Hello,

We install automated pallet stores and supply the trucks as part of each system. For the next stores we need a driverless forklift truck with a stand-on place, so that a person can step on and drive it by hand. We expect to take about 100 a year.

It must carry 1,500 kg at a 500 mm load centre. Most pallets are plastic, 1,080 mm square and 144 mm high. Each has two fork tunnels, 50 to 408 mm either side of its middle and 20 to 118 mm above the floor. Wheels can't run into them. Some sites use Euro pallets. We pick from the floor and from racks, with the forks at up to 3.2 m, lifting at 0.2 m/s and travelling at 1 m/s with a full load.

Our gates are 1,250 mm wide and 2.9 m high, and the tail must turn within a radius of 2.1 m. The goods lifts allow 2.6 t for the empty truck. Floors are indoor concrete, uneven by up to 10 mm across the truck, with slopes of up to 4%. The truck must climb these, and must not tip on them with a full load at full height.

The driver needs 1,880 mm of standing height under protection from falling goods. People walk in the same aisles, so ISO 3691-4 applies. Our sites have 48 V lead-acid chargers and a small hoist, and a flat battery must come out without dismantling the truck. Our technicians must reach the computer from outside.

This is a middle-priced product: cost matters, but downtime costs us more.

We understand that you cut, bend, weld, machine and paint in house. You also buy castings, forgings, mouldings, extrusions, gears, hydraulics and electronics from regular suppliers.

Regards

**Design reasoning**

**What the pallet and the slope demand**

The hard case is a full load, held out at full height on a 4% slope. A 1,080 mm pallet adds to it: resting against the forks' 20 mm heel radius, its middle lies 560 mm out, not 500. I check both.

**Getting a closed pallet past the legs**

1. *Reach truck.* Legs outside the pallet need 1,080 + 2 × 120 = 1,320 mm, too wide for the gate. A counterbalanced truck carries the load some 620 mm ahead of its axle. With 2.6 t about 450 mm behind it, 1,170 − 930 = 240 kg·m remains. A 4% slope with the load's middle at 3.7 m uses 222 of that, before the truck's own height counts. So the load travels over low legs and goes out only to be picked up or set down.

2. *The whole mast moves, by 590 mm.* A scissor linkage would put its weight out at fork height. At home the pallet's rear edge is 360 mm behind the load axle; reached out, it is 230 mm ahead. The leg noses end at 150 mm, so 80 mm is clear. The load's moment is then 1,500 × 0.71 = 1,065 kg·m.

3. *Weight where it is already needed.* Instead of a cast counterweight, the tail has a 12 mm shell and door and a 30 mm wall beside the driver. That wall alone weighs 400 × 966 × 30 mm × 7.85 g/cm³ = 91 kg.

**Carrying the mast on four rollers**

4. The carriage runs in channels inside the legs, on rollers 550 mm apart. The load puts 14.7 × 1,215 / 550 = 32 kN on the front pair, and the mast about 8 kN more. At 20 kN a roller, a 31.5 mm tread sees about 720 MPa, hence the 34 mm wide rollers.

5. One 50/30 cylinder moves it. A 4% slope and rolling drag ask about 2 kN; 80 bar on the smaller side gives 10 kN.

**Lifting to 3.5 m**

6. *Two stages.* Two rams push the inner mast 1,740 mm, and chains double that to 3,480 mm. Standing behind the rails, the rams leave room between them for chains and hoses.

7. *Rams 45/40.* They lift 2 × (1,500 + 231) + 189 = 3,650 kg, or 35.8 kN; at 140 bar they give 44.5 kN. The free rod is 1,755 mm long and buckles at 85 kN, 3.8 times one ram's force at relief. A 36 mm rod gives 2.5, under the usual 3.5. A 200 mm stop tube keeps the piston away from the gland.

8. *Rails.* The rails are S355 channels, 140 mm deep outside and 120 mm inside. At full lift each inner rail carries about 7 kN·m: 99 MPa on 70,700 mm³. A wing welded along each takes the outer mast's top rollers.

9. *Tilt, 3° down and 5° up.* The load needs 14.7 × 0.52 = 7.6 kN·m, or 8.5 with the large pallet. A 63 mm cylinder, 345 mm under the fork shaft, gives 15. With the large pallet, the 40 mm shaft sees about 14.4 kN × 378 / 4 / 6,283 = 217 MPa.

10. *Forks.* Forged forks are bought. They slide and latch at 302 to 686 mm over the blades. A Euro pallet's openings end 600 mm apart: the 590 mm place leaves only 5 mm a side, so 494 mm, with 53, suits it.

**Keeping the drive wheel on an uneven floor**

11. Four rigid supports would lift a wheel. A single central drive unit would reach into the driver's place. So drive wheel and caster hang on one rocker, without springs. Its pivot is 240 mm from the steering axis and 380 mm from the caster, so the drive side keeps about 60% of the tail's load. It follows about 16 mm each way.

12. *Drive.* The motor stands upright and doesn't turn with the wheel, so its cables don't twist. Spur and bevel gears give 20:1 and 425 N·m, or 2.58 kN at the 330 mm wheel. A 4% slope with 2% rolling drag asks 3,870 × 9.81 × 0.06 = 2.28 kN.

13. *Steering, 90° each way.* With 10 kN on the wheel, turning on the spot needs about 0.6 × 10 kN × 0.04 m = 240 N·m; the motor gives 360.

**Seeing people, and stopping**

14. Two scanners on the legs look out at 300 mm. Two at the tail and one on the mast look at 105 and 170 mm, low enough for a person lying down. Three stop buttons or a scanner shut the valves, open the contactor, remove drive torque and set the brake.

15. The computer sits in a housing on the rear door, with its harness looped past the hinge.

**Pump, hoses and battery**

16. The 11 cm³ pump gives 24 L/min at 2,200 rpm; lifting takes 23. A hanging loop carries the lines to the mast. The tilt hoses bend to 32 mm and run over a sheave at 50 mm.

17. The 48 V, 210 Ah battery stands behind an opening in the front wall, held by a screwed bar. With the bar off, a hook on the mast draws it out onto two bearers of the reach carriage, clear for the hoist. A flat battery can't run the pump for this, so a 3 m extension lead comes with each truck, to feed it from the charged one. With 50 mm² cores it loses 2 × 3 × 0.0175 / 50 × 215 = 0.45 V at the pump's full 215 A.

**Making 100 a year**

- Frame, mast and guard: cut plate and sawn sections, welded and painted. This needs no tooling; shims take up the weld tolerance at pins and rollers.
- Gear case: sand-cast iron, with 1.5° draft and 3 mm of machining stock. The spur case and its cover are milled.
- Pins, hubs and stubs: turned. Spur and steering gears: hobbed, with hardened teeth. The spiral bevel pair is bought.
- Top cover and wheel hood: vacuum-formed ABS with 8° draft on the top cover. Tank: rotation-moulded.
- Bought: motors, pump, valves, cylinders, bearings, chains, forks, caster, battery, extension lead, sensors and control units.

**Building and servicing it**

1. Weld and paint the frame, masts, fork carriage and guard; fit the load wheels.
2. Build the rocker with both motors on the bench, lower the frame over it and push in the pivot pin.
3. Fit the reach cylinder, electrics, pump, tank and valves through the front, door and side openings, then the battery.
4. Strap the rams into their saddles, lower the inner mast in from above, and fit fork carriage, chains and hoses. The straps steady the rams, so they are tight before the first lift.
5. Roll the mast in from the front, pin the cylinder and bolt on the stops.
6. Fit covers, door, computer and guard; bleed, calibrate and load-test.

The return filter lifts out in place.

**Check against the brief**

- 1,500 kg at 500 mm: met by calculation; load test to be done.
- Pallets: met. The lowered forks occupy 30 to 70 mm above the floor.
- Fork height 3.2 m: met, 3.55 m.
- Lift 0.2 m/s: met, 0.24. Travel 1 m/s: met, 1.55 at the motor's rated speed, except in the slow cases below.
- Width 1,250 mm: met, 1,096 over screw heads, before the contact strips asked for below.
- Height 2.9 m: met, 2.53 m with the mast down and 2.61 m with the forks at 600 mm.
- Turning radius 2.1 m: met, about 1.82 m at full lock, to the corner of the rib across the tail.
- Mass 2.6 t: to be weighed. The planning figure is 2.1 t; a sum of the pieces comes nearer 2.37 t.
- Tipping at 4%: to be tested. I estimate 6.6% at 500 mm and 5.6% with the large pallet, at the heavier mass. A 1,200 mm Euro pallet taken by its short side lies 620 mm out, which by the same step leaves about 4.6%. The mast's bending is still to be worked out and taken off; if less than 4% remains, the tail needs more weight.
- Climbing 4%: met by calculation, with the mast home. Unevenness of 10 mm: met, about 16.
- Headroom 1,880 mm: exactly that from the mat as drawn, so not assured, since the welded frame can be 3 mm out. The guard's posts must grow by the tolerances before release. The guard's hoop reaches back to the floor's rear edge, since one 115 mm shorter would leave the driver's back uncovered. Its four roof bars leave gaps of 137 mm at most; its drop test is to be done.
- 48 V supply and access to the computer: met. Battery removal: met as far as the hoist, for a flat one with the lead in 17; whether the small hoist lifts its 300 kg must be asked of the buyer.
- ISO 3691-4: to be assessed.
- Cost: not costed. Downtime: not shown; service intervals and repair times are to be worked out.

Weak spots:

- Beside the tail only the 300 mm scanners see, above a lying person. With the forks below 200 mm, the mast's scanner is hidden. So the tail's sideways speed is held to 0.3 m/s, and so is travel with the forks that low, above 600 mm or reached out. That can still run over someone lying there. So going forks first, the controller keeps them at 250 mm or more and not tilted down, so that the 40 mm blades clear the mast's scanner at 170, until their tips are at the pallet. Beside the tail, contact strips must stop the truck. The gate leaves less than 77 mm a side for these, so the sideways speed must fall until the truck stops within their give; their size, their run round the corners and that speed are to be worked out.
- Reached out with a full load, the tail carries only about 360 to 430 kg, and about 295 kg with a lengthwise Euro pallet. On a 4% slope, forks downhill, the large pallet's figure falls to about 360 × (1 − 4 / 5.6) = 103 kg, and the one brake, on the drive wheel, can't hold the truck. Both load wheels need spring-applied brakes, strong enough to hold it there but too weak to tip it forward in a stop with the mast home; their torque and room are to be worked out. Reached out, the 4% to hold and the 4.6 to 5.6% that tips lie too close together for a stop on the move, so the computer refuses travel whenever a load is out, and these brakes must then be set. The model below still lacks brakes and strips, and both must be in it before release.
- The reach cylinder can push with 27.5 kN at relief. The tail is estimated at 110 MPa for 17.5 kN, so about 170 MPa; this needs a test.

design.py (build123d, millimetres) builds the pieces and their assembly, and ends with product, the parts list, where each made piece names the folder of its shop programs. Its other words: bodies: what moves as one, the first standing still; joins: how the copies of a body hold; joints: a tree, each at 0 in the pose drawn; stops: copies that meet at the end of a range; loops: pins that close a linkage; couples: gears, screws, belts and cables; rolls: how it runs on the floor; cables: drawn only; order: each copy with the way it comes from, and how far; show: about six seconds of the product at work; along: threaded on before the wire is fixed; carries: the load of its use; yearly: how many are made in a year; spec: the ratings, loads, sizes and flows of such a product; drives: what moves each axis; tools: tool points with their payload; unit: two parts of one bought reducer or screw. Part 1 of 7:

FILE: design.py
"""Driverless stand-on reach truck, 1.5 t. x runs across to the drive side, the forks point to -y, the origin lies under the load axle."""
import math

from build123d import *


# ---------------------------------------------------------------- frame
HALF = 542  # centre to the outside of shell and legs
SILL = 85  # ground clearance
FRONT, TAIL = 775, 1577  # the body's front and rear faces
SHELL_T, CORNER_R = 12, 200
INSIDE, TAIL_IN = HALF - SHELL_T, TAIL - SHELL_T
DECK_Z, DECK_T = 1240, 10
DECK_TOP = DECK_Z + DECK_T
WALL_T = 10  # front wall, floor, battery roof
BULKHEAD_Y, BULKHEAD_T = 1153, 12
BULKHEAD_REAR = BULKHEAD_Y + BULKHEAD_T
SHELF_Z, SHELF_T = 320, 20
SHELF_TOP = SHELF_Z + SHELF_T
BATTERY_HALF, BATTERY_DOOR_TOP = 322, 800
GUIDE_T, GUIDE_TOP = 8, 1120
BAY_X, FLOOR_Z, SKIRT_TOP, BAY_SIDE_END = -90, 274, 300, 1345  # operator's bay, with 1880 mm from the mat to the guard
BAY_WALL_T = 30  # its weight holds the tail down
ROOM_X = BAY_X + BAY_WALL_T  # the machine room begins here
FLOOR_TOP = FLOOR_Z + WALL_T
SIDE_WINDOW = (800, 1070, 345, 1190)  # y and z, behind the pillar covers
DOOR_X, DOOR_Y, DOOR_Z, DOOR_R, DOOR_GAP = -50, 1350, 355, 12, 3  # the opening of the door that wraps the corner
FRONT_WINDOW = (-440, 440, 950, 1215)  # x and z
HOSE_NOTCH = (365, 487, 932, 994)
FRONT_VENTS = ((50, 160, 886, 898), (267, 372, 886, 898), (425, 477, 870, 890))
CABLE_SLOT, SLOT_XZ = (300, 34), (140, 1210)  # power cables and harness cross the bulkhead
PEDAL_LEAD_XZ, CONSOLE_LEAD_XY = (-376, 390), (-160, 985)
EDGE_BREAK, CORNER_RELIEF = 0.3, 25  # the chamfer on cut edges that a hand meets; the shorter edges of a folded corner go without it
LASHING_D, LASHING_HOLES = 36, ((955, 225), (1124, 225))

# ---------------------------------------------------------------- legs and load wheels
NOSE_Y, LEG_TOP, NOSE_LOW, NOSE_HIGH = -150, 286, 97, 186
LEG_X, LEG_T = 422, 20
SKIN_T, SKIN_R, ARCH_R = 6, 8, 133
CHANNEL_WALL = 15
RAIL_W, RAIL_H, REACH_RAIL_H = 120, 40, 50  # channels of the inner mast and the reach rails
REACH_RAIL_Y, REACH_Z = (-95, 1150), 155
STOP_Y, STOP_Z, STOP_T = (-120, -95), (100, 240), 25
LOAD_WHEEL_D, LOAD_WHEEL_W, LOAD_HUB_D, LOAD_WHEEL_X = 254, 100, 210, 445
AXLE_Z = LOAD_WHEEL_D / 2
AXLE_SPIGOT, WHEEL_BEARING = 45, (40, 80, 18)  # bearing 6208
WHEEL_BEARING_AT = (6, 52)  # from the hub's inner face
WHEEL_CLAMP = WHEEL_BEARING_AT[1] + WHEEL_BEARING[2]
CAP_D, CAP_SEAT, CAP_T, CAP_CROWN_D, CAP_PCD = 176, 92, 4, 112, 140
END_WASHER, LOCK_WASHER = (56, 8), (25.4, 17, 3.4)

# ---------------------------------------------------------------- covers
COVER_T = 3
PILLAR_OUTLINE = ((765, SILL), (1095, SILL), (1095, DECK_TOP), (768, DECK_TOP, 4), (752, 1050, 400), (752, 935, 4), (765, 930, 4))
PILLAR_VENT = ((874, 882, 2), (990, 886, 60), (1072, 918, 2), (900, 908, 25))
PANEL_T, PANEL_Z = 4, (925, 1238)
HINGE_Z, HINGE_H, HINGE_D, HINGE_LEAF, HINGE_STAND, DOOR_SWING = (430, 1070), 100, 18, 6, 10, 90
LATCH_XZ, CATCH = (230, 1203), (60, 15, 18)
PLASTIC_T, SKIRT_GAP = 3.5, 1  # what forming leaves of the sheet; the skirts are trimmed clear of what lies below
COVER_POST_H, TOP_COVER_EDGE, FORM_DRAFT = 35, 20, 8
COVER_SLEEVE, SLEEVE_FLANGE = (11, 8.4), (18, 1.2)  # takes the screw's preload off the plastic
TOP_COVER_H = COVER_POST_H + PLASTIC_T
TOP_COVER_OUTLINE = ((-412, 788, 40), (412, 788, 40), (412, 965, 30), (536, 965, 40), (536, 1571, 206), (-64, 1571, 40), (-64, 1160, 30), (-536, 1160, 40), (-536, 965, 40), (-412, 965, 30))
CONSOLE, CONSOLE_H = (-350, 0, 900, 1128), 85
LEVERS = ((-62, 1070), (-126, 1070), (-190, 1070), (-280, 1070))  # lift, tilt, reach, travel
LEVER_H, DISPLAY_XY = 250, (-250, 965)
HAND_WHEEL_XY, HAND_WHEEL_D = (220, 1260), 350
HOOD_D, HOOD_H = 336, 58
HOOD_Z = DECK_TOP + TOP_COVER_H
TRAY_X, TRAY_Y, TRAY_Z, TRAY_T = (378, 530), (-95, 752), (311, 359), 3
TRAY_POSTS = ((482, 73), (508, 345), (508, 660), (450, 345))
SCANNER_XY, CONDUIT_X = (476, -38), 495
SCANNER_BLIND, SCANNER_TURN = 85, 45  # its back hides so many degrees; those on the legs turn it inboard, and see ahead and along the whole flank
TAIL_SCANNER, MAST_SCANNER = (350, 1640), (-120, 700)  # one at each corner of the tail, and one on the mast: they scan 105 and 170 mm above the floor, under a lying person's 200
SCANNER_SLOT, SCANNER_LEAD_XZ = (120, 150, 188), (0, 250)  # wide, from z, to z; where the tail's leads come out
GLAND_XZ = (456, 845)
HOUSING_X, HOUSING_T = (60, 490), 2
HOUSING_TOP, HOUSING_BOTTOM, HOUSING_REAR = 1183, 318, 1752
HOUSING_SLOPE = ((1672, HOUSING_TOP), (HOUSING_REAR, 1010))
POST_NUT_H, HARNESS_XZ = 25, (190, 1060)  # stand-off of the computer plate, and where its harness passes
PANEL_SWITCHES, PANEL_SWITCH_DEEP = {"Mode switch": (115, 1638), "Reset button": (170, 1638)}, 48  # on the housing's top
COMPUTER_Y, COMPUTER_T, COMPUTER_Z = TAIL + POST_NUT_H, 4, (345, 1150)

# ---------------------------------------------------------------- overhead guard
POST_X, POST_Y, POST_WALL = (482, 522), (852, 952), 4
FOOT_T, FOOT_PLATE = 12, (420, 538, 800, 960)
POST_Z = (DECK_TOP + FOOT_T, 2190)
RIB_T, RIB_OUTLINE = 6, ((482, POST_Z[0]), (482, 1700), (477, 1700), (466, 1500), (466, 1350), (432, POST_Z[0]))
BEAM_Y, BEAM_H = (890, 950), 40
GUARD_TOP, HOOP_H, HOOP_T, HOOP_Y, HOOP_R = 2240, 70, 12, (1250, TAIL_IN), 96  # it covers the operator's floor to its rear edge
CHEEK_OUTLINE = ((918, GUARD_TOP, 8), (862, 2176, 20), (862, 2080, 20), (950, 1996, 3), (985, 2170, 130), (HOOP_Y[0], 2170), (HOOP_Y[0], GUARD_TOP))
ROOF_BARS, ROOF_BAR = (1090, 1190, 1290, 1410), (12, 60)
LAMP_PLATE, LAMP_PLATE_T = (450, 522, 965, 1215), 6
STACK_XY, AERIAL_XY, STACK_D = (486, 1015), (486, 1170), 50
STACK_TIERS, AERIAL_H = (75, 117, 164, 196, 215), 107
WORK_LAMP_X, WORK_LAMP = 430, (96, 88, 56)
LAMP_BAR_Z, LAMP_BAR = 1860, (28, 210, 18)
STOP_BOX_XZ, STOP_BOX = (462, 1468), (58, 72, 60)
STOP_CONDUIT_XY, STOP_CONDUIT_D = (440, 838), 12  # it runs down the post, and through foot and deck

# ---------------------------------------------------------------- mast
REACH = 590
MAST_DOWN, MAST_UP = 240, 1500  # the inner mast's travel from where it stands; the forks go twice as far
OUTER_W, OUTER_H, OUTER_X, OUTER_Y, OUTER_Z = 140, 45, 335, 548, (95, 2395)  # x: outside of the web, y: middle
OUTER_FRONT, OUTER_REAR = OUTER_Y - OUTER_W / 2, OUTER_Y + OUTER_W / 2
INNER_X, INNER_Y, INNER_Z = 287, 542, (325, 2585)
INNER_REAR = INNER_Y + RAIL_W / 2
WING_W, WING_T, WING_Z = 28, 15, 450  # the inner rail's rear flange carried on into the outer rail: a rolled J section, here welded up
WING_LEDGE, WING_ROOT = 3, 2  # the rail stands proud behind it; the root face between its two 45 degree bevels
WING_FRONT = INNER_REAR - WING_LEDGE - WING_T
MAST_TOP = 2530
BOW_T, BOW_Z = 40, (2100, MAST_TOP - 40)
BOW_OUTLINE = ((OUTER_X, 550), (343, 550), (385, 620, 30), (385, 768, 30), (345, 800, 30))
BOW_INSIDE = 760
TIE_T, TIE_H, TIE_Z, TIE_END = 20, 80, (540, 1140), 425
REACH_SIDE_T, REACH_REAR, REACH_ROLLER_Y = 25, 1145, (545, 1095)
BASE_T, BASE_REAR = 20, 1040
BASE_TOP = OUTER_Z[0] + BASE_T
INNER_TIE_T, INNER_TIE_H, HEAD_T = 12, 115, 25  # the tie under the head is as thick as the head, whose twist it takes to the rails
ROLLER_BORE, ROLLER_HUB_W, ROLLER_W, ROLLER_PLAY = 35, 18, 23, 0.5
SMALL_ROLLER, LARGE_ROLLER, STEADY_ROLLER = 89.5, 109.5, 71.5
REACH_ROLLER_W, REACH_HUB_W = 34, 29
ROLLER_SHIM = 2  # behind each roller, made up between 0 and 4 to leave 0.3 to 0.6 of side play
REACH_STUB_X = LEG_X - CHANNEL_WALL - REACH_ROLLER_W - 2 * ROLLER_PLAY - ROLLER_SHIM
PIN_SHIM = OUTER_X - CHANNEL_WALL - INNER_X - ROLLER_W - 2 * ROLLER_PLAY  # brings the top rollers' faces up to the inner rails, which they guide sideways
STUB_SPIGOT, STUB_COLLAR, STUB_STAND = 40, 48, 7
TOP_ROLLER, STEADY_ROLLER_Z, FOOT_ROLLER_Z = (WING_FRONT - 55, 2450), 2280, 385  # the first two bear on the wings
PIN_FLANGE, PIN_PCD, PIN_SCREWS = (80, 10), 58, 4  # these pins come out, so that the inner mast goes in from above: a flange in place of a weld
LINER = (25, 15, 80)
LINER_Z, LINER_RAMP, RAMP_ANGLE = 2445, 5, 30  # the wings leave the liners at low lift, and come back over a ramp so deep
RAM_XY, RAM_D, RAM_BORE, RAM_ROD, RAM_TOP, RAM_PORT_H = (282, 720), 55, 45, 40, 2275, 60
STOP_TUBE_D, STOP_TUBE_L = 44, 200  # on each ram's rod, over the piston
RAM_SADDLE, RAM_STRAP, RAM_STRAP_SCREWS, RAM_STRAP_GAP = (52, 100, 40), (96, 30, 3), 78, 2  # they clamp each ram under the lower bow
SHEAVE_X, SHEAVE_YZ, CHAIN_R, CHAIN_D = 190, (630, 2405), 50, 15
SHEAVE_BEARING, SHEAVE_LUG_X, SHEAVE_LUG_T, SHEAVE_STAND = (35, 72, 27), 145, 25, 6.5  # bearing 3207
HOSE_SHEAVE_W, HOSE_PITCH, MAST_LINES = 50, 16, (12, 12, 8)  # two tilt hoses and the mast's lead, a chain cable that bends to 40 mm
HOSE_SHEAVE_X, HOSE_STUB_L = SHEAVE_STAND - SHEAVE_LUG_X + HOSE_SHEAVE_W / 2, HOSE_SHEAVE_W + 0.5
KEEPER, KEEPER_GAP, SHEAVE_RIM = (30, 3), 3, 5  # a strap round the hose sheave, too close to its rim for a line to leave its groove
CLAMP, CLAMP_SCREWS, CLAMP_LUG_T, CLAMP_REACH = (84, 30, 12), 64, 8, 116  # one half of a clamp; it sits so far from its lug's root
TIE_CLAMP_X, RAIL_CLAMP_Z, RAIL_LUG_X = 130, (1480, 1780), -325
ANCHOR_EDGE = SHEAVE_X - 28
LUG_T = 20
ANCHOR_Z, ANCHOR_STUD, ANCHOR_HEAD = 2020, 90, (30, 42)
ANCHOR_SLOT, ANCHOR_SLOTS_X, ANCHOR_FREE = (2.6, 20), (4.9, 0, -4.9), 8  # for the three inner plates of a BL534 leaf chain
ANCHOR_NOSE = 7.5  # beyond the pin; the next link's plates end 8.3 from it
ANCHOR_PIN_Z = ANCHOR_HEAD[1] - ANCHOR_NOSE
CHAIN_PIN, CHAIN_PIN_GRIP, E_CLIP = (5.95, 35), 30.4, (5, 11, 0.7)  # the clip is DIN 6799: groove, outside, thickness
ANCHOR_WEB_X, ANCHOR_REAR = (172, 320), 790  # ties each anchor plate up to the lower bow
HOSE_GUARD_X, HOSE_GUARD_Y, HOSE_GUARD_Z, HOSE_GUARD_T, GUARD_SCREW_X = 440, 752, (530, 1236), 2, 410
REACH_PIN_Y, REACH_PIN_Z, PIN_D, EYE_W = (710, 1505), 165, 25, 30
CLEVIS_X, CLEVIS_T = 16, 12
LUG_SHIM = 2  # a pack between a welded lug and the circlip or cross pin beside it, made up between 0 and 4
TAIL_RIB, TAIL_RIB_T = (400, 115), 12  # half its width, and how far it stands out behind the reach cylinder's lugs
TAIL_RIB_Z = REACH_PIN_Z - TAIL_RIB_T / 2
BEARER_X, BEARER_T, BEARER_Y, BEARER_GAP, BEARER_SLOT = 274, 12, (790, 1090), 3, 6  # they run in slots of the shelf, just under the battery, and carry it out
HOOK_YZ, HOOK_T, HANDLE_Y, HANDLE_D = (670, 580), 10, 760, 16  # the hook that draws the battery, and the bar that it drops over

# ---------------------------------------------------------------- forks and fork carriage
SHAFT_YZ, SHAFT_D = (400, 990), 40  # far enough ahead for the fork hooks and the tilt bar, tilted right down, to pass the top rollers
TILT, TILT_DOWN, TILT_UP = 4, 3, 5  # as it stands, and its limits from level
FORK_X, FORK_W, FORK_T, FORK_L, FORK_DROP = 293, 100, 40, 1070, 440
HEEL_R = 20
FORK_PITCH, FORK_PLACES, NOTCH = 48, 5, (13, 12)  # the forks slide on their shaft and latch at 302 to 686 mm over the blades; a Euro pallet takes 590 or less
FORK_HOOK, LATCH_D = (60, 8, 15, 28), 12  # wide, its lip's thickness and depth, high
FORK_TIP, FORK_SOLE = -FORK_T / 2 - FORK_L, -FORK_DROP - FORK_T
TAPER_L, TIP_T = 330, 12
EYE_D, FORK_BUSH = 70, (40, 44, 20)
ROLLER_PLATE_X, CARRIAGE_ROLLER_Z = 219, (620, 1005)
CARRIAGE_TOP, CARRIAGE_HEAD_T, CARRIAGE_LOW = 1030, 30, 538
CARRIAGE_FRONT, CARRIAGE_HEAD_REAR = SHAFT_YZ[0] - 36, 561
TILT_BAR, TILT_BAR_T = (347, -415, -255), 25  # half width, then heights from the shaft
TILT_BAR_REAR = FORK_T / 2 + TILT_BAR_T
SHAFT_LUG_X = TILT_BAR[0] + LUG_T + 1
SHAFT_PIN_X = SHAFT_LUG_X + LUG_T + LUG_SHIM + 4.5
SHAFT_END = SHAFT_PIN_X + 12
ANCHOR_BAR_Z, ANCHOR_BAR_Y = 730, (482, 598)  # this bar and the tie under it carry the tilt cylinder's thrust to the roller plates
CARRIAGE_BLOCK = (76, 44, 45)  # the mast's hoses end here, below their sheave at full lift
TILT_PIN, TILT_ANCHOR = (-8, -345), (570, 645)  # the first from the shaft, the second in the truck: the cylinder lies level, and pushes where the forks bear
TILT_WINDOW, TILT_RIB_GAP, TILT_RIB_T, TILT_RIB_Y = (100, 92), 110, 15, 118  # the cylinder lies in a window of the bar, between its ribs
TILT_CAP, TILT_PISTON, TILT_GLAND = (22, 38), 18, 20  # along the cylinder: its cap from the rear pin, and two lengths
OIL_ROOM, OIL_WAY = 8, 6  # a ring recess in each cap and gland, beyond the piston's stroke, and the drilling that enters it
TILT_UNIONS = (TILT_CAP[1] - OIL_ROOM / 2, 72)  # both stand behind the tilt bar; a gallery along the barrel leads from the second to the gland
SWITCH_Z = -FORK_DROP - 10  # the pallet switch looks at the pallet's middle block, between the heels
TIP_SENSOR = (6.5, 40)  # in each fork's tip
BACKREST_HALF, BACKREST_Y, BACKREST_TOP, BACKREST_T = 500, (400, 470), 1422, 10
BACKREST_Z = CARRIAGE_TOP + CARRIAGE_HEAD_T
BACKREST_RAIL_Z, BACKREST_BAR, BACKREST_BARS = 1230, (30, 6), (-330, -165, 0, 165, 330)
CAMERA_Z = 1163
PALLET, PALLET_H, PALLET_DECK, PALLET_GAP = 1080, 144, 26, 45
CARTONS_BACK = (-70, 0)
TUNNEL_X, TUNNEL_H, TUNNEL_FLARE = (50, 408), 98, 8
CARTON, CARTON_GAP, HAND_HOLE = (302, 302, 305), 4, (70, 28, 40)

# ---------------------------------------------------------------- drive unit, about the steering axis
STEER_XY = (300, 1365)
DRIVE_WHEEL_D, DRIVE_HUB_D, DRIVE_WHEEL_X, DRIVE_DISC_X = 330, 250, (-95, 45), (-55, -35)
DRIVE_Z = DRIVE_WHEEL_D / 2
WHEEL_PILOT, WHEEL_PCD, FLANGE_X, FLANGE_SEAT, FLANGE_HEX = 70, 112, -13, 35, 30
CROWN_KEY, CROWN_KEY_X, CROWN_KEY_TURNS = (12, 8, 50), 46, (0, 180)
SPUR_M, MOTOR_TEETH, LAY_TEETH, SPUR_W, SPUR_Z = 2, 20, 70, 22, 363
SPUR_HUB_D, SPUR_HUB_Z, SPUR_KEY, SPUR_KEY_Z = 40, -20, (8, 7, 40), 2.5
LAY_X = SPUR_M * (MOTOR_TEETH + LAY_TEETH) / 2
BEVEL_TEETH, CROWN_TEETH = 7, 40
CASE_X, CASE_R, CHAMBER_D, CASE_WALL, NOSE_X, NOSE_D, CASE_DRAFT = (50, 130), 97, 168, 12, -10, 106, 1.5
COLUMN_HALF, CASE_FLANGE_HALF, CASE_TOP, LAY_SEAT_Z, LAY_THROAT = 40, 74, 338, 256, 44
LID_T, LID_PCD, LID_SEAT_X, LID_PILOT, CASE_STOCK = 10, 181, 122, 9, 3
LID_RING, LID_GROOVE, LID_RING_Z, PLUG_SEAL = (164, 2.5), 3.3, -4.5, (16, 12.6, 10.7, 1.5)  # the O-ring is squeezed by a fifth
BIG_TAPER, SMALL_TAPER, LAY_TAPER = (40, 80, 19.75, 18, 16), (30, 62, 17.25, 16, 14), (25, 52, 16.25, 15, 13)  # 30208, 30206 and 30205: bore, outside, width, cone, cup
SHIM = 1  # made up at assembly: those behind the large cup and the lower lay cup set the bevel mesh, the others leave 0 to 0.05 of end play
SEAL = (40, 62, 7)
MOTOR_BEARING = (25, 52, 15)  # 6205
CROWN_BACK_X = 74
SPUR_CASE_R, SPUR_CASE_H, SPUR_FLOOR, SPUR_POCKET_R, SPUR_COVER_T = 97, 50, 22, 75, 20
COLUMN_SEAT, COLUMN_COUNTERBORE = 12, 18  # the gear case hangs on the floor, whose screws are sunk to this height, clear of the spur wheel
WASHER_RECESS = (36, 10)  # in the floor, for the washer and the screw under the motor's pinion
SPUR_COVER_Z = CASE_TOP + SPUR_CASE_H
COLUMN_SCREWS = [(LAY_X + a * 20, b * 50) for a in (1, -1) for b in (1, -1)]
RING_SCREWS = [(x, s * y) for x, y in ((-61, 61), (20, 86), (100, 86)) for s in (1, -1)]
COVER_SCREWS = [(165, 42), (165, -42)]
CASE_DOWELS, COVER_DOWELS, DOWEL = [(LAY_X, 60), (LAY_X, -60)], [(-25, 70), (-25, -70)], (6, 20)
STEER_M, RING_TEETH, PINION_TEETH, STEER_W, RING_ROOT_R = 3, 100, 18, 25, 0.6
RING_Z = SPUR_COVER_Z + SPUR_COVER_T
RING_SPIGOT, MOTOR_BEARING_Z = (70, 5), RING_Z - 3  # the ring gear centres the spur cover, and holds the motor shaft's bearing in a bore ground true to its pilot
SLEW, SLEW_PITCH, SLEW_PCD = (115, 240, 28), 178, (139, 217)
SLEW_Z = RING_Z + STEER_W + 2
RING_FITS = SLEW[0] - 0.04, RING_SPIGOT[0] - 0.03  # its pilot in the slewing bearing, and its spigot in the spur cover
DRIVE_PLATE_Z, DRIVE_PLATE_T = SLEW_Z + SLEW[2], 25
MOTOR_Z = DRIVE_PLATE_Z + DRIVE_PLATE_T
MOTOR_D, MOTOR_H, MOTOR_PILOT, MOTOR_PCD, MOTOR_SHAFT = 200, 302, 190, 248, 18
BRAKE_D, BRAKE_H, BRAKE_PCD, BRAKE_BORE, BRAKE_KEY_Z = 148, 55, 132, 25, 12.5
STEER_ANGLE, STEER_PILOT, STEER_NOSE, STEER_PCD, STEER_SHAFT = -45, 70, 36, 96, 25
STEER_CENTRES = STEER_M * (RING_TEETH + PINION_TEETH) / 2
PINION_XY = (STEER_XY[0] + STEER_CENTRES * math.cos(math.radians(STEER_ANGLE)), STEER_XY[1] + STEER_CENTRES * math.sin(math.radians(STEER_ANGLE)))
PINION_Z, PINION_H, PINION_RECESS, STEER_KEY = RING_Z + 3, 39, (36, 5), (8, 7, 28)
ANGLE_XY, ANGLE_PILOT = (STEER_XY[0] + STEER_CENTRES, STEER_XY[1]), 62  # the sensor that reads the ring gear itself
BACKLASH = 0.2  # of a pair of gears
K6, N7, H7, F7, PRESS, TYRE_PRESS = 0.012, -0.02, 0.015, -0.04, 0.08, 0.3  # over the nominal size: a bearing's shaft, its tight and its sliding housing, a pin, a seal, and a hub in its tyre
GROMMETS = {"Harness grommet": (50, 34), "Door grommet": (50, 34, SHELL_T), "Lead grommet": (12, 6.5), "Pedal grommet": (24, 6, BULKHEAD_T),
            "Console grommet": (30, 12, DECK_T)}  # hole, bore, and the wall if it isn't 4

# ---------------------------------------------------------------- rocker, which links the drive unit and the caster
CASTER_XY, CASTER_D, CASTER_W, CASTER_TRAIL, CASTER_TOP = (-320, 1365), 178, 50, 50, 225
ARM_PIVOT_X, ARM_PIVOT_Z = 60, 262  # the drive wheel takes 61% of the tail's load, on any floor within the travel
SUSPENSION = 1.5  # degrees each way: 16 mm between the two wheels
ARM_T, ARM_W, ARM_X, CHEEK_T = 20, 150, (-400, -150), 25
ARM_SHIM = 4.5  # a pack on each face of both walls, made up between 0 and 9 to suit a frame that is welded to 3 mm either way
ARM_BOSS_D, ARM_BOSS_L, ARM_BUSH = 60, TAIL_IN - BULKHEAD_REAR - 2 * ARM_SHIM - 1, (35, 39, 30)
ARM_GRIP = TAIL - BULKHEAD_Y + 2 * ARM_SHIM  # between the pin's circlips
DRIVE_PLATE_X, DRIVE_PLATE_GAP, CENTRING_D = 40, 8, 196
CENTRING_SEAT, STOCK_ROOM = 8, 1.5  # the ring's tight seat, and the room left beside a 25 mm plate, which is rolled 0.7 under to 1.3 over (EN 10029 class A)
ROCKER_OUTLINE = ((ARM_X[0], 205, 10), (110, 205, 25), (110, 320, 40), (152, 380, 40), (152, DRIVE_PLATE_Z), (DRIVE_PLATE_X, DRIVE_PLATE_Z), (-45, 310, 30), (-45, ARM_PIVOT_Z, 12), (ARM_X[0], ARM_PIVOT_Z))
REBOUND_X, REBOUND_DROP = -225, 7.9  # the bolt is a stop, set to this gap under the arm and locked by its nut against the floor
BALL_WASHER, BALL_SEAT, BALL_STACK = (24, 13), (36, 14.2), 9  # DIN 6319 C and G for M12: outside and bore of each, and their height together

# ---------------------------------------------------------------- hydraulics and electrics
PUMP_XY, BUFFER, BRACKET_T, BRACKET_H, BRACKET_W, BRACKET_SPAN, BRACKET_FOOT = (52, 1395), (40, 30), 6, 130, 196, 220, 52
PUMP_SHELF_Z, PUMP_SHELF_T, PUMP_SHELF_XY = MOTOR_Z + 7, 25, (150, 1556)
PUMP_SHELF_TOP = PUMP_SHELF_Z + PUMP_SHELF_T
BRACKET_Z = PUMP_SHELF_TOP + BUFFER[1]
PUMP_MOTOR_Z, PUMP_MOTOR_D, PUMP_MOTOR_H = BRACKET_Z + BRACKET_H, 176, 310
PUMP_PORT_Z = PUMP_MOTOR_Z - 70
PUMP_PILOT, PUMP_BOLTS, PUMP_SHAFT = (82.55, 6.35), 106.4, (16, 12, 32)  # SAE A; the shaft's nine-tooth spline is drawn as two flats
TANK_X, TANK_Y, TANK_H, TANK_WALL, TANK_R = (330, 520), (810, 1050), 400, 5, 25
TANK_TOP = SHELF_TOP + TANK_H
FILLER_XY, FILTER_XY, SUCTION_XY = (470, 858), (470, 995), (376, 1000)  # all three enter above the oil
DIP_TUBE, SUCTION_Z = 370, TANK_TOP + 26  # the strainer ends 25 mm above the tank's floor
STRAP_Y, STRAP_W, STRAP_T, STRAP_SINK = 920, 40, 3, 6
VALVE_YZ, VALVE = (970, 1020), (180, 120, 100)  # high enough for the return filter to lift out
PRESSURE_XZ = (376, 990)
COOLER, COOLER_T = (-15, 285, 940, 1190), 10
BATTERY, BATTERY_POLES = (640, 364, 440), ((-235, 90), (-190, 90))
BATTERY_Y, PLUG_XZ = (FRONT + WALL_T + BULKHEAD_Y) / 2, (-385, 690)
HOSE_X, HOSE_Z, HOSE_D, LIFT_HOSE_D = (377, 393, 407, 419), 980, 13, 17  # lift, two for tilt, signals; DN6 and DN10
PORT_PITCH, NIPPLE, LIFT_NIPPLE = 24, (17, 12), 22  # room for M14 swivel nuts; their flats and length; the flats of the lift line's M18
LIFT_WAY = 10  # 23 L/min pass at 4.9 m/s
HOSE_BLOCK_X, PORT_X, VALVE_PORT_X = 386, (344, 374, 398, 422), (368, 396, 420)
PISTON_Z, PISTON_L, BUFFER_STUD = 56, 40, 23
REACH_CYLINDER, TILT_CYLINDER = (60, 50, 30), (73, 63, 30)  # outside, bore, rod
BOARD, BOARD_T, BOARD_STAND = (220, 100), 1.6, 10
BOARD_HOLES = [(x, y) for x in (-105, 0, 105) for y in (-45, 45)]
BOARD_PLUGS = {"supply": (-78, 42), "CAN": (-45, 43), "stop": (50, 43), "lamps": (-54, -43), "coils": (54, -43)}

# ---------------------------------------------------------------- screws: standard, diameter, length
CAP, BUTTON, SUNK, HEX, PAN = "ISO4762", "ISO7380", "ISO10642", "ISO4017", "ISO7045"
PITCH = {3: 0.5, 4: 0.7, 5: 0.8, 6: 1, 8: 1.25, 10: 1.5, 12: 1.75, 16: 2}
CLEARANCE = {3: 3.4, 4: 4.5, 5: 5.5, 6: 6.6, 8: 9, 10: 11, 12: 13.5, 16: 17.5}
FLATS = {3: 5.5, 6: 10, 8: 13, 10: 16, 12: 18, 16: 24}
CAP_HEAD = {4: (7, 3), 5: (8.5, 4), 6: (10, 5), 8: (13, 6), 10: (16, 8), 12: (18, 10)}  # across, key
BUTTON_HEAD = {3: (5.6, 2), 4: (7.6, 2.5), 5: (9.5, 3), 6: (10.5, 4), 8: (14, 5), 10: (17.5, 6)}
STUD = {3: 6, 6: 10, 8: 10}  # of the stand-offs
NUT_H = {8: 6.8, 12: 10.8, 16: 14.8}
CIRCLIP = {25: (23.9, 1.2), 35: (33, 1.5)}  # DIN 471: groove, thickness
SCREWS = {  # those in the wheels, the drive unit, the pump set and the mast go in with medium-strength threadlocker
    "Reach stop screw": (BUTTON, 10, 40), "Axle bolt": (HEX, 16, 35), "Hub cap screw": (BUTTON, 6, 16), "Pillar cover screw": (BUTTON, 5, 12),
    "Panel screw": (BUTTON, 6, 12), "Hinge screw": (BUTTON, 8, 16), "Door screw": (BUTTON, 8, 16), "Latch screw": (CAP, 5, 12), "Top cover screw": (BUTTON, 8, 16), "Battery bar screw": (BUTTON, 10, 25),
    "Tray screw": (BUTTON, 6, 12), "Scanner screw": (BUTTON, 5, 12), "Gland screw": (CAP, 5, 12), "Computer plate screw": (BUTTON, 8, 16), "Post screw": (BUTTON, 8, 20),
    "Housing screw": (BUTTON, 4, 8), "Computer screw": (CAP, 4, 10), "Safety controller screw": (CAP, 4, 10), "Router screw": (CAP, 4, 10),
    "Board screw": (PAN, 3, 6), "Rear scanner screw": (BUTTON, 5, 20), "Mast scanner screw": (BUTTON, 5, 30),
    "Guard bolt": (HEX, 10, 25), "Work lamp screw": (CAP, 4, 10),
    "Lamp bar screw": (BUTTON, 4, 12), "Stack lamp screw": (CAP, 4, 12), "Stop box screw": (CAP, 4, 10), "Lever screw": (CAP, 5, 12),
    "Display screw": (CAP, 5, 12), "Column screw": (CAP, 6, 16), "Hood screw": (BUTTON, 4, 12), "Hand wheel screw": (BUTTON, 6, 16), "Pedal screw": (CAP, 5, 16),
    "Roller pin screw": (SUNK, 8, 25), "Liner screw": (BUTTON, 5, 30), "Ram foot screw": (SUNK, 10, 35), "Ram head bolt": (HEX, 16, 50), "Ram strap screw": (CAP, 6, 20),
    "Clamp screw": (CAP, 6, 30), "Keeper screw": (BUTTON, 5, 12), "Hose guard screw": (BUTTON, 6, 12), "Hose block screw": (CAP, 6, 60), "Carriage block screw": (CAP, 6, 20), "Lift sensor screw": (CAP, 5, 16), "Reach sensor screw": (CAP, 5, 16),
    "Hook screw": (HEX, 10, 25), "Backrest bolt": (HEX, 12, 30), "Camera screw": (BUTTON, 5, 20), "Load sensor screw": (CAP, 4, 12), "Tilt sensor screw": (CAP, 4, 12),
    "Oil plug": (CAP, 10, 16), "Lid screw": (CAP, 6, 25), "Spur case screw": (CAP, 10, 30), "Ring gear screw": (CAP, 10, 90), "Spur cover screw": (CAP, 10, 65),
    "Inner race screw": (SUNK, 8, 45), "Outer race screw": (SUNK, 8, 45), "Shaft bolt": (HEX, 16, 35), "Wheel bolt": (HEX, 12, 40), "Pinion screw": (CAP, 6, 16),
    "Drive motor screw": (CAP, 10, 35), "Brake screw": (CAP, 6, 70), "Encoder screw": (CAP, 4, 10), "Steering motor screw": (CAP, 8, 30),
    "Caster screw": (CAP, 10, 30), "Angle sensor screw": (CAP, 5, 12), "Rebound bolt": (HEX, 12, 80), "Pump motor screw": (CAP, 6, 20), "Pump screw": (CAP, 10, 30),
    "Strap screw": (CAP, 6, 12), "Valve screw": (CAP, 8, 16), "Cooler screw": (CAP, 6, 20), "Inverter screw": (CAP, 6, 16),
    "Driver screw": (CAP, 5, 12), "Plug screw": (CAP, 6, 12), "Switchgear screw": (CAP, 6, 12),
}


# ================================================================ where everything stands
SIDES = (1, -1)  # the first copy of a pair is on the drive side
X, Y, Z = Vector(1, 0, 0), Vector(0, 1, 0), Vector(0, 0, 1)
HERE, O = Location(), Vector()


def aim(at, way, x_dir=None):
    """A place whose z axis points along way."""
    return Location(Plane(origin=at, z_dir=way, x_dir=x_dir or (Y if abs(way.X) > 0.9 else X)))


def lengthwise(x):
    """For a plate drawn in y and z, whose thickness runs from x toward +x."""
    return aim((x, 0, 0), X)


def both_sides(x, thick):
    return [lengthwise(x), lengthwise(-x - thick)]


def crosswise(y):
    """For a plate drawn in x and z, whose rear face lies at y."""
    return aim((0, y, 0), -Y)


def level(z):
    return Pos(0, 0, z)


def keyed(floor, z):
    """For a key in the +x side of a shaft."""
    return aim((floor, 0, z), X, Z)


def outward(x, y, z, way=1):
    """A pair of places on the x axis' direction, one on each side."""
    return [aim((s * x, y, z), s * way * X) for s in SIDES]


def on(places, spots, rise=0, down=False):
    """Places at spots on each of the given places; down turns them over."""
    places = places if isinstance(places, list) else [places]
    return [p * Pos(x, y, rise) * Rot(180 * down, 0, 0) for p in places for x, y in spots]


def ring(pcd, count, start=0):
    return [(pcd / 2 * math.cos(a), pcd / 2 * math.sin(a)) for a in (math.radians(start + 360 * k / count) for k in range(count))]


def corners(w, h):
    return [(a * w / 2, b * h / 2) for a in SIDES for b in SIDES]


def pair(w=0, h=0):
    return [(s * w / 2, s * h / 2) for s in SIDES]


MIDDLE = [(0, 0)]
EAR = 4  # the fixing flange of the electrical units
UNIT = Pos(*STEER_XY, 0)
TILTED = Pos(0, *SHAFT_YZ) * Rot(-TILT, 0, 0)
TILT_EYE = (TILTED * Pos(0, *TILT_PIN)).position
TILT_LINE = TILT_EYE - Vector(0, *TILT_ANCHOR)
TILT_SHUT, TILT_OPEN = (((Pos(0, *SHAFT_YZ) * Rot(a, 0, 0) * Pos(0, *TILT_PIN)).position - Vector(0, *TILT_ANCHOR)).length for a in (TILT_DOWN, -TILT_UP))  # the cylinder, pin to pin
WHEELS = outward(LOAD_WHEEL_X, 0, AXLE_Z)
DRIVE_AXLE = UNIT * aim((0, 0, DRIVE_Z), X)
LAY = UNIT * Pos(LAY_X, 0, 0)
PINION = Pos(*PINION_XY, 0) * Rot(0, 0, STEER_ANGLE)
ARM_PIVOT = aim((ARM_PIVOT_X, CASTER_XY[1], ARM_PIVOT_Z), Y)
HINGES = [Pos(DOOR_X + DOOR_GAP / 2, TAIL + HINGE_STAND, z) for z in HINGE_Z]
GUIDE_FACE = BATTERY_HALF + GUIDE_T
COMPUTER_FACE = COMPUTER_Y + COMPUTER_T
HOUSING_MID = sum(HOUSING_X) / 2
BUFFERS = [(PUMP_XY[0] + x, PUMP_XY[1] + y) for x, y in corners(BRACKET_W - 50, BRACKET_SPAN + BRACKET_FOOT + 8)]
TRAY_UNDER = TRAY_Z[1] - TRAY_T
LOAD = TILTED * Pos(0, -PALLET_GAP - PALLET / 2, PALLET_DECK - FORK_DROP)
TIER = PALLET_H + CARTON[2]

AT = {
    # frame
    "Shell": [HERE], "Front wall": [crosswise(FRONT + WALL_T)], "Bulkhead": [crosswise(BULKHEAD_REAR)], "Shelf": [level(SHELF_Z)],
    "Battery guide": both_sides(BATTERY_HALF, GUIDE_T), "Bay wall": [lengthwise(BAY_X)], "Floor": [level(FLOOR_Z)],
    "Pump shelf": [level(PUMP_SHELF_Z)], "Battery roof": [level(BATTERY_DOOR_TOP)], "Door catch": [Pos(LATCH_XZ[0], TAIL_IN - CATCH[1] / 2, DECK_Z - CATCH[2] / 2)],
    "Deck": [level(DECK_Z)], "Leg plate": both_sides(LEG_X, LEG_T),
    "Left leg skin": [HERE], "Right leg skin": [HERE],
    "Reach rail": [aim((s * LEG_X, REACH_RAIL_Y[0], REACH_Z), Y, -s * Z) for s in SIDES],
    "Reach stop": [aim((s * LEG_X, sum(STOP_Y) / 2, sum(STOP_Z) / 2), -s * X) for s in SIDES],
    "Tail lug": both_sides(CLEVIS_X, CLEVIS_T), "Tail rib": [level(TAIL_RIB_Z)], "Stub axle": WHEELS, "Slot grommet": [aim((SLOT_XZ[0], BULKHEAD_REAR, SLOT_XZ[1]), -Y)],
    "Pedal grommet": [aim((PEDAL_LEAD_XZ[0], BULKHEAD_Y, PEDAL_LEAD_XZ[1]), Y), aim((SCANNER_LEAD_XZ[0], TAIL_IN, SCANNER_LEAD_XZ[1]), Y)], "Console grommet": [Pos(*CONSOLE_LEAD_XY, DECK_Z)],
    # load wheels
    "Load hub": WHEELS, "Load tyre": WHEELS, "Hub cap": on(WHEELS, MIDDLE, CAP_SEAT),
    "Wheel bearing inner": [w * level(z) for w in WHEELS for z in WHEEL_BEARING_AT], "Wheel bearing outer": [w * level(z) for w in WHEELS for z in WHEEL_BEARING_AT],
    "Wheel spacer": on(WHEELS, MIDDLE, WHEEL_BEARING_AT[0] + WHEEL_BEARING[2]),
    "End washer": [*on(WHEELS, MIDDLE, WHEEL_CLAMP), *on(DRIVE_AXLE, MIDDLE, DRIVE_DISC_X[0], True)],
    # rocker and caster
    "Drive plate": [level(DRIVE_PLATE_Z)], "Centring ring": [UNIT * level(DRIVE_PLATE_Z)],
    "Rocker cheek": [crosswise(CASTER_XY[1] + ARM_W / 2 + CHEEK_T), crosswise(CASTER_XY[1] - ARM_W / 2)],
    "Caster arm": [level(CASTER_TOP)], "Arm boss": [ARM_PIVOT * level(-ARM_BOSS_L / 2)], "Arm pin": [ARM_PIVOT],
    "Arm bush": [ARM_PIVOT * level(z) for z in (ARM_BOSS_L / 2 - ARM_BUSH[2], -ARM_BOSS_L / 2)],
    "Arm circlip": [ARM_PIVOT * Rot(turn, 0, 0) * level(ARM_GRIP / 2) for turn in (0, 180)],
    "Arm shim": [ARM_PIVOT * Rot(turn, 0, 0) * level(span / 2 - ARM_SHIM) for span in (TAIL_IN - BULKHEAD_REAR, ARM_GRIP) for turn in (0, 180)],
    "Caster plate": [Pos(*CASTER_XY, 0)], "Caster fork": [Pos(*CASTER_XY, 0)],
    "Caster wheel": [aim((CASTER_XY[0] + s * 16, CASTER_XY[1] + CASTER_TRAIL, CASTER_D / 2), s * X) for s in SIDES],
    "Rebound nut": [Pos(REBOUND_X, CASTER_XY[1], FLOOR_Z - NUT_H[12])],
    **{name: [Pos(REBOUND_X, CASTER_XY[1], CASTER_TOP - REBOUND_DROP - BALL_STACK)] for name in ("Rebound washer", "Rebound seat")},
    # drive unit
    "Gear case": [UNIT], "Case lid": [DRIVE_AXLE * level(CASE_X[1])], "Wheel shaft": [DRIVE_AXLE], "Crown wheel": [DRIVE_AXLE], "Bevel pinion": [LAY],
    "Large cup": [DRIVE_AXLE], "Large cone": [DRIVE_AXLE], "Small cup": on(DRIVE_AXLE, MIDDLE, LID_SEAT_X, True), "Small cone": on(DRIVE_AXLE, MIDDLE, LID_SEAT_X, True),
    "Shaft seal": [DRIVE_AXLE * level(NOSE_X + 1)], "Crown key": [DRIVE_AXLE * Rot(0, 0, turn) * keyed(BIG_TAPER[0] / 2 - 5, CROWN_KEY_X) for turn in CROWN_KEY_TURNS],
    "Shaft shim": on(DRIVE_AXLE, MIDDLE, LID_SEAT_X - SMALL_TAPER[2] - SHIM), "Lid ring": on(DRIVE_AXLE, MIDDLE, CASE_X[1] + LID_RING_Z),
    **{f"Plug seal {part}": on(DRIVE_AXLE, pair(0, 132), CASE_X[1] + LID_T) for part in ("ring", "lip")},
    "Wheel flange": [DRIVE_AXLE], "Drive hub": [DRIVE_AXLE], "Drive tyre": [DRIVE_AXLE * level(DRIVE_WHEEL_X[0])],
    **{f"Lay {part}": [LAY * level(LAY_SEAT_Z), *on(LAY, MIDDLE, SPUR_COVER_Z + LAY_TAPER[2], True)] for part in ("cup", "cone")},
    "Crown shim": [DRIVE_AXLE * level(-SHIM)], "Cup shim": [LAY * level(z) for z in (LAY_SEAT_Z - SHIM, SPUR_COVER_Z + LAY_TAPER[2])],
    **{f"Motor bearing {part}": [UNIT * level(MOTOR_BEARING_Z)] for part in ("inner", "outer")}, "Lay shim": [LAY * level(SPUR_Z + SPUR_HUB_Z - SHIM)],
    "Lay sleeve": [LAY * level(LAY_SEAT_Z + LAY_TAPER[2])], "Spur wheel": [LAY * level(SPUR_Z)], "Spur key": [LAY * keyed(LAY_TAPER[0] / 2 - 4, SPUR_Z + SPUR_KEY_Z)],
    "Lay circlip": [LAY * level(SPUR_COVER_Z + LAY_TAPER[3])], "Motor pinion": [UNIT * level(SPUR_Z)], "Motor key": [UNIT * keyed(MOTOR_SHAFT / 2 - 3.5, SPUR_Z + 12)],
    "Steering key": [PINION * keyed(STEER_SHAFT / 2 - 4, PINION_Z + (PINION_H + PINION_RECESS[1]) / 2)], "Brake key": [UNIT * keyed(BRAKE_BORE / 2 - 4, MOTOR_Z + MOTOR_H + BRAKE_KEY_Z)],
    "Pinion washer": on(UNIT, MIDDLE, SPUR_Z, True), "Spur case": [UNIT * level(CASE_TOP)], "Spur cover": [UNIT * level(SPUR_COVER_Z)],
    "Case dowel": [*on(UNIT, CASE_DOWELS, CASE_TOP - 12), *on(UNIT, COVER_DOWELS, SPUR_COVER_Z - 12)],
    "Ring gear": [UNIT * level(RING_Z)], "Slewing inner race": [UNIT * level(SLEW_Z)], "Slewing outer race": [UNIT * level(SLEW_Z)],
    "Drive motor bells": [UNIT * level(MOTOR_Z)], "Drive motor stator": [UNIT * level(MOTOR_Z)], "Drive motor rotor": [UNIT * level(MOTOR_Z)],
    "Brake body": [UNIT * level(MOTOR_Z + MOTOR_H)], "Brake disc": [UNIT * level(MOTOR_Z + MOTOR_H)], "Drive encoder": [UNIT * level(MOTOR_Z + MOTOR_H + BRAKE_H)],
    "Steering motor": [PINION * level(MOTOR_Z)], "Steering motor shaft": [PINION * level(MOTOR_Z)], "Steering pinion": [PINION * level(PINION_Z)],
    "Pinion circlip": [PINION * level(PINION_Z + PINION_RECESS[1]) * Rot(180, 0, 0)], **{name: [Pos(*ANGLE_XY, MOTOR_Z)] for name in ("Angle sensor", "Angle sensor wheel")},
    # hydraulics
    "Pump mount": on(HERE, BUFFERS, PUMP_SHELF_TOP), "Pump mount nut": on(HERE, BUFFERS, BRACKET_Z + BRACKET_T), "Pump bracket": [Pos(*PUMP_XY, BRACKET_Z)],
    "Pump motor bells": [Pos(*PUMP_XY, PUMP_MOTOR_Z)], "Pump motor stator": [Pos(*PUMP_XY, PUMP_MOTOR_Z)], "Pump motor rotor": [Pos(*PUMP_XY, PUMP_MOTOR_Z)],
    "Gear pump": [Pos(*PUMP_XY, PUMP_MOTOR_Z)], "Gear pump shaft": [Pos(*PUMP_XY, PUMP_MOTOR_Z)],
    "Tank": [Pos(sum(TANK_X) / 2, sum(TANK_Y) / 2, SHELF_TOP)], "Tank strap": [crosswise(STRAP_Y + STRAP_W / 2)],
    "Filler cap": [Pos(*FILLER_XY, TANK_TOP)], "Return filter": [Pos(*FILTER_XY, TANK_TOP)], "Suction strainer": [Pos(*SUCTION_XY, TANK_TOP)],
    "Valve block": [aim((GUIDE_FACE, *VALVE_YZ), X)], "Pressure sensor": [Pos(HOSE_BLOCK_X, VALVE_YZ[0], VALVE_YZ[1] + VALVE[1] / 2)],
    **{f"Reach cylinder {part}": [aim((0, REACH_PIN_Y[1], REACH_PIN_Z), -Y)] for part in ("barrel", "rod")},
    "Cylinder pin": [aim((0, y, REACH_PIN_Z), X) for y in reversed(REACH_PIN_Y)], "Tilt pin": [aim(p, X) for p in ((0, *TILT_ANCHOR), TILT_EYE)],
    # electrics
    **{f"Battery {part}": [Pos(0, BATTERY_Y, SHELF_TOP)] for part in ("case", "cells")},
    "Battery bar": [crosswise(FRONT + WALL_T)], "Fuse block": [aim((40, BULKHEAD_Y, 1080), -Y)],
    "Battery plug": [aim((PLUG_XZ[0], FRONT, PLUG_XZ[1]), -Y)], "Minus post": [aim((-240, BULKHEAD_Y, 1120), -Y)], "Horn": [aim((-240, BULKHEAD_Y, 1020), -Y)],

    "Main fuse": [aim((-150, BULKHEAD_Y, 1080), -Y)], "Contactor": [aim((-60, BULKHEAD_Y, 1080), -Y)],
    "Converter": [aim((190, BULKHEAD_Y, 1090), -Y)], "Fuse box": [aim((190, BULKHEAD_Y, 990), -Y)], "Cooling plate": [crosswise(BULKHEAD_REAR + COOLER_T)],
    "Inverter": [aim((x, BULKHEAD_REAR + COOLER_T, 1065), Y, -X) for x in (210, 60)], "Steering driver": [aim((450, BULKHEAD_REAR, 1080), Y, -X)],
    "Reach sensor": [aim((-200, BULKHEAD_Y, 150), -Y)], "Lift sensor": [Pos(135, 700, BASE_TOP)],
    # covers and controls
    "Pillar cover": both_sides(HALF, COVER_T), "Front panel": [crosswise(FRONT)], "Panel knob": on(crosswise(FRONT), [(s * 497, 1196) for s in SIDES], PANEL_T),
    "Rear door": [HERE], "Hinge leaf": HINGES, "Door leaf": HINGES, **{name: [aim((LATCH_XZ[0], TAIL_IN, LATCH_XZ[1]), -Y)] for name in ("Door latch", "Latch cam")},
    "Top cover": [level(DECK_TOP)],
    "Cover post": on(HERE, [(-470, 1060), (0, 850), (470, 1060), (20, 1490), (400, 1450)], DECK_TOP),
    "Lever base": on(HERE, LEVERS, DECK_TOP), "Lever": on(HERE, LEVERS, DECK_TOP), "Display": [Pos(*DISPLAY_XY, DECK_TOP + CONSOLE_H)],
    "Wheel column": [Pos(*HAND_WHEEL_XY, DECK_TOP)], "Wheel spindle": [Pos(*HAND_WHEEL_XY, DECK_TOP)], "Wheel hood": [Pos(*HAND_WHEEL_XY, HOOD_Z)],
    "Hand wheel": [Pos(*HAND_WHEEL_XY, HOOD_Z + HOOD_H + 4)], "Floor mat": [level(FLOOR_TOP)], "Pedal": [Pos(-170, 1260, FLOOR_TOP)],
    "Hip pad": [lengthwise(-INSIDE)],
    "Left tray": [HERE], "Right tray": [HERE], "Tray post": on(HERE, [(s * x, y) for s in SIDES for x, y in TRAY_POSTS], LEG_TOP),
    "Scanner": [*[Pos(s * SCANNER_XY[0], SCANNER_XY[1], TRAY_UNDER) * Rot(0, 0, s * SCANNER_TURN) for s in SIDES],
                *[Pos(s * TAIL_SCANNER[0], TAIL_SCANNER[1], TAIL_RIB_Z) * Rot(0, 0, 180) for s in SIDES], Pos(*MAST_SCANNER, BASE_TOP) * Rot(0, 180, 0)],
    "Conduit gland": on(crosswise(FRONT), [(s * GLAND_XZ[0], GLAND_XZ[1]) for s in SIDES]),
    # computer housing
    "Plate post": [aim((x, TAIL, z), Y) for x in (105, 270) for z in (530, 1110)], "Computer plate": [HERE], "Housing wrap": [HERE],
    "Left housing side": [lengthwise(HOUSING_X[1] - HOUSING_T)], "Right housing side": [lengthwise(HOUSING_X[0])],
    "Computer": [aim((HOUSING_MID, COMPUTER_FACE, 880), Y, -X)], "Safety controller": [aim((390, COMPUTER_FACE, 450), Y, -X)],
    "Router": [aim((380, COMPUTER_FACE, 1075), Y, -X)], "Interface board": [aim((230, COMPUTER_FACE + BOARD_STAND, 650), Y, -X)],
    "Door grommet": [aim((HARNESS_XZ[0], TAIL_IN, HARNESS_XZ[1]), Y)], "Harness grommet": [aim((HARNESS_XZ[0], COMPUTER_Y, HARNESS_XZ[1]), Y)],
    "Lead grommet": [aim((STACK_XY[0], BEAM_Y[1] - POST_WALL, POST_Z[1] + BEAM_H / 2), Y)],
    "Rear stop button": [aim((400, HOUSING_REAR, 700), Y)], "Rear stop disc": [aim((400, HOUSING_REAR, 700), Y)], "Rear stop nut": [aim((400, HOUSING_REAR - HOUSING_T, 700), -Y)],
    **{name: [Pos(*spot, HOUSING_TOP)] for name, spot in PANEL_SWITCHES.items()}, **{f"{name} nut": on(HERE, [spot], HOUSING_TOP - HOUSING_T, True) for name, spot in PANEL_SWITCHES.items()},
    # guard
    "Guard foot": [level(DECK_TOP), Pos(0, 0, POST_Z[0]) * Rot(0, 180, 0)],
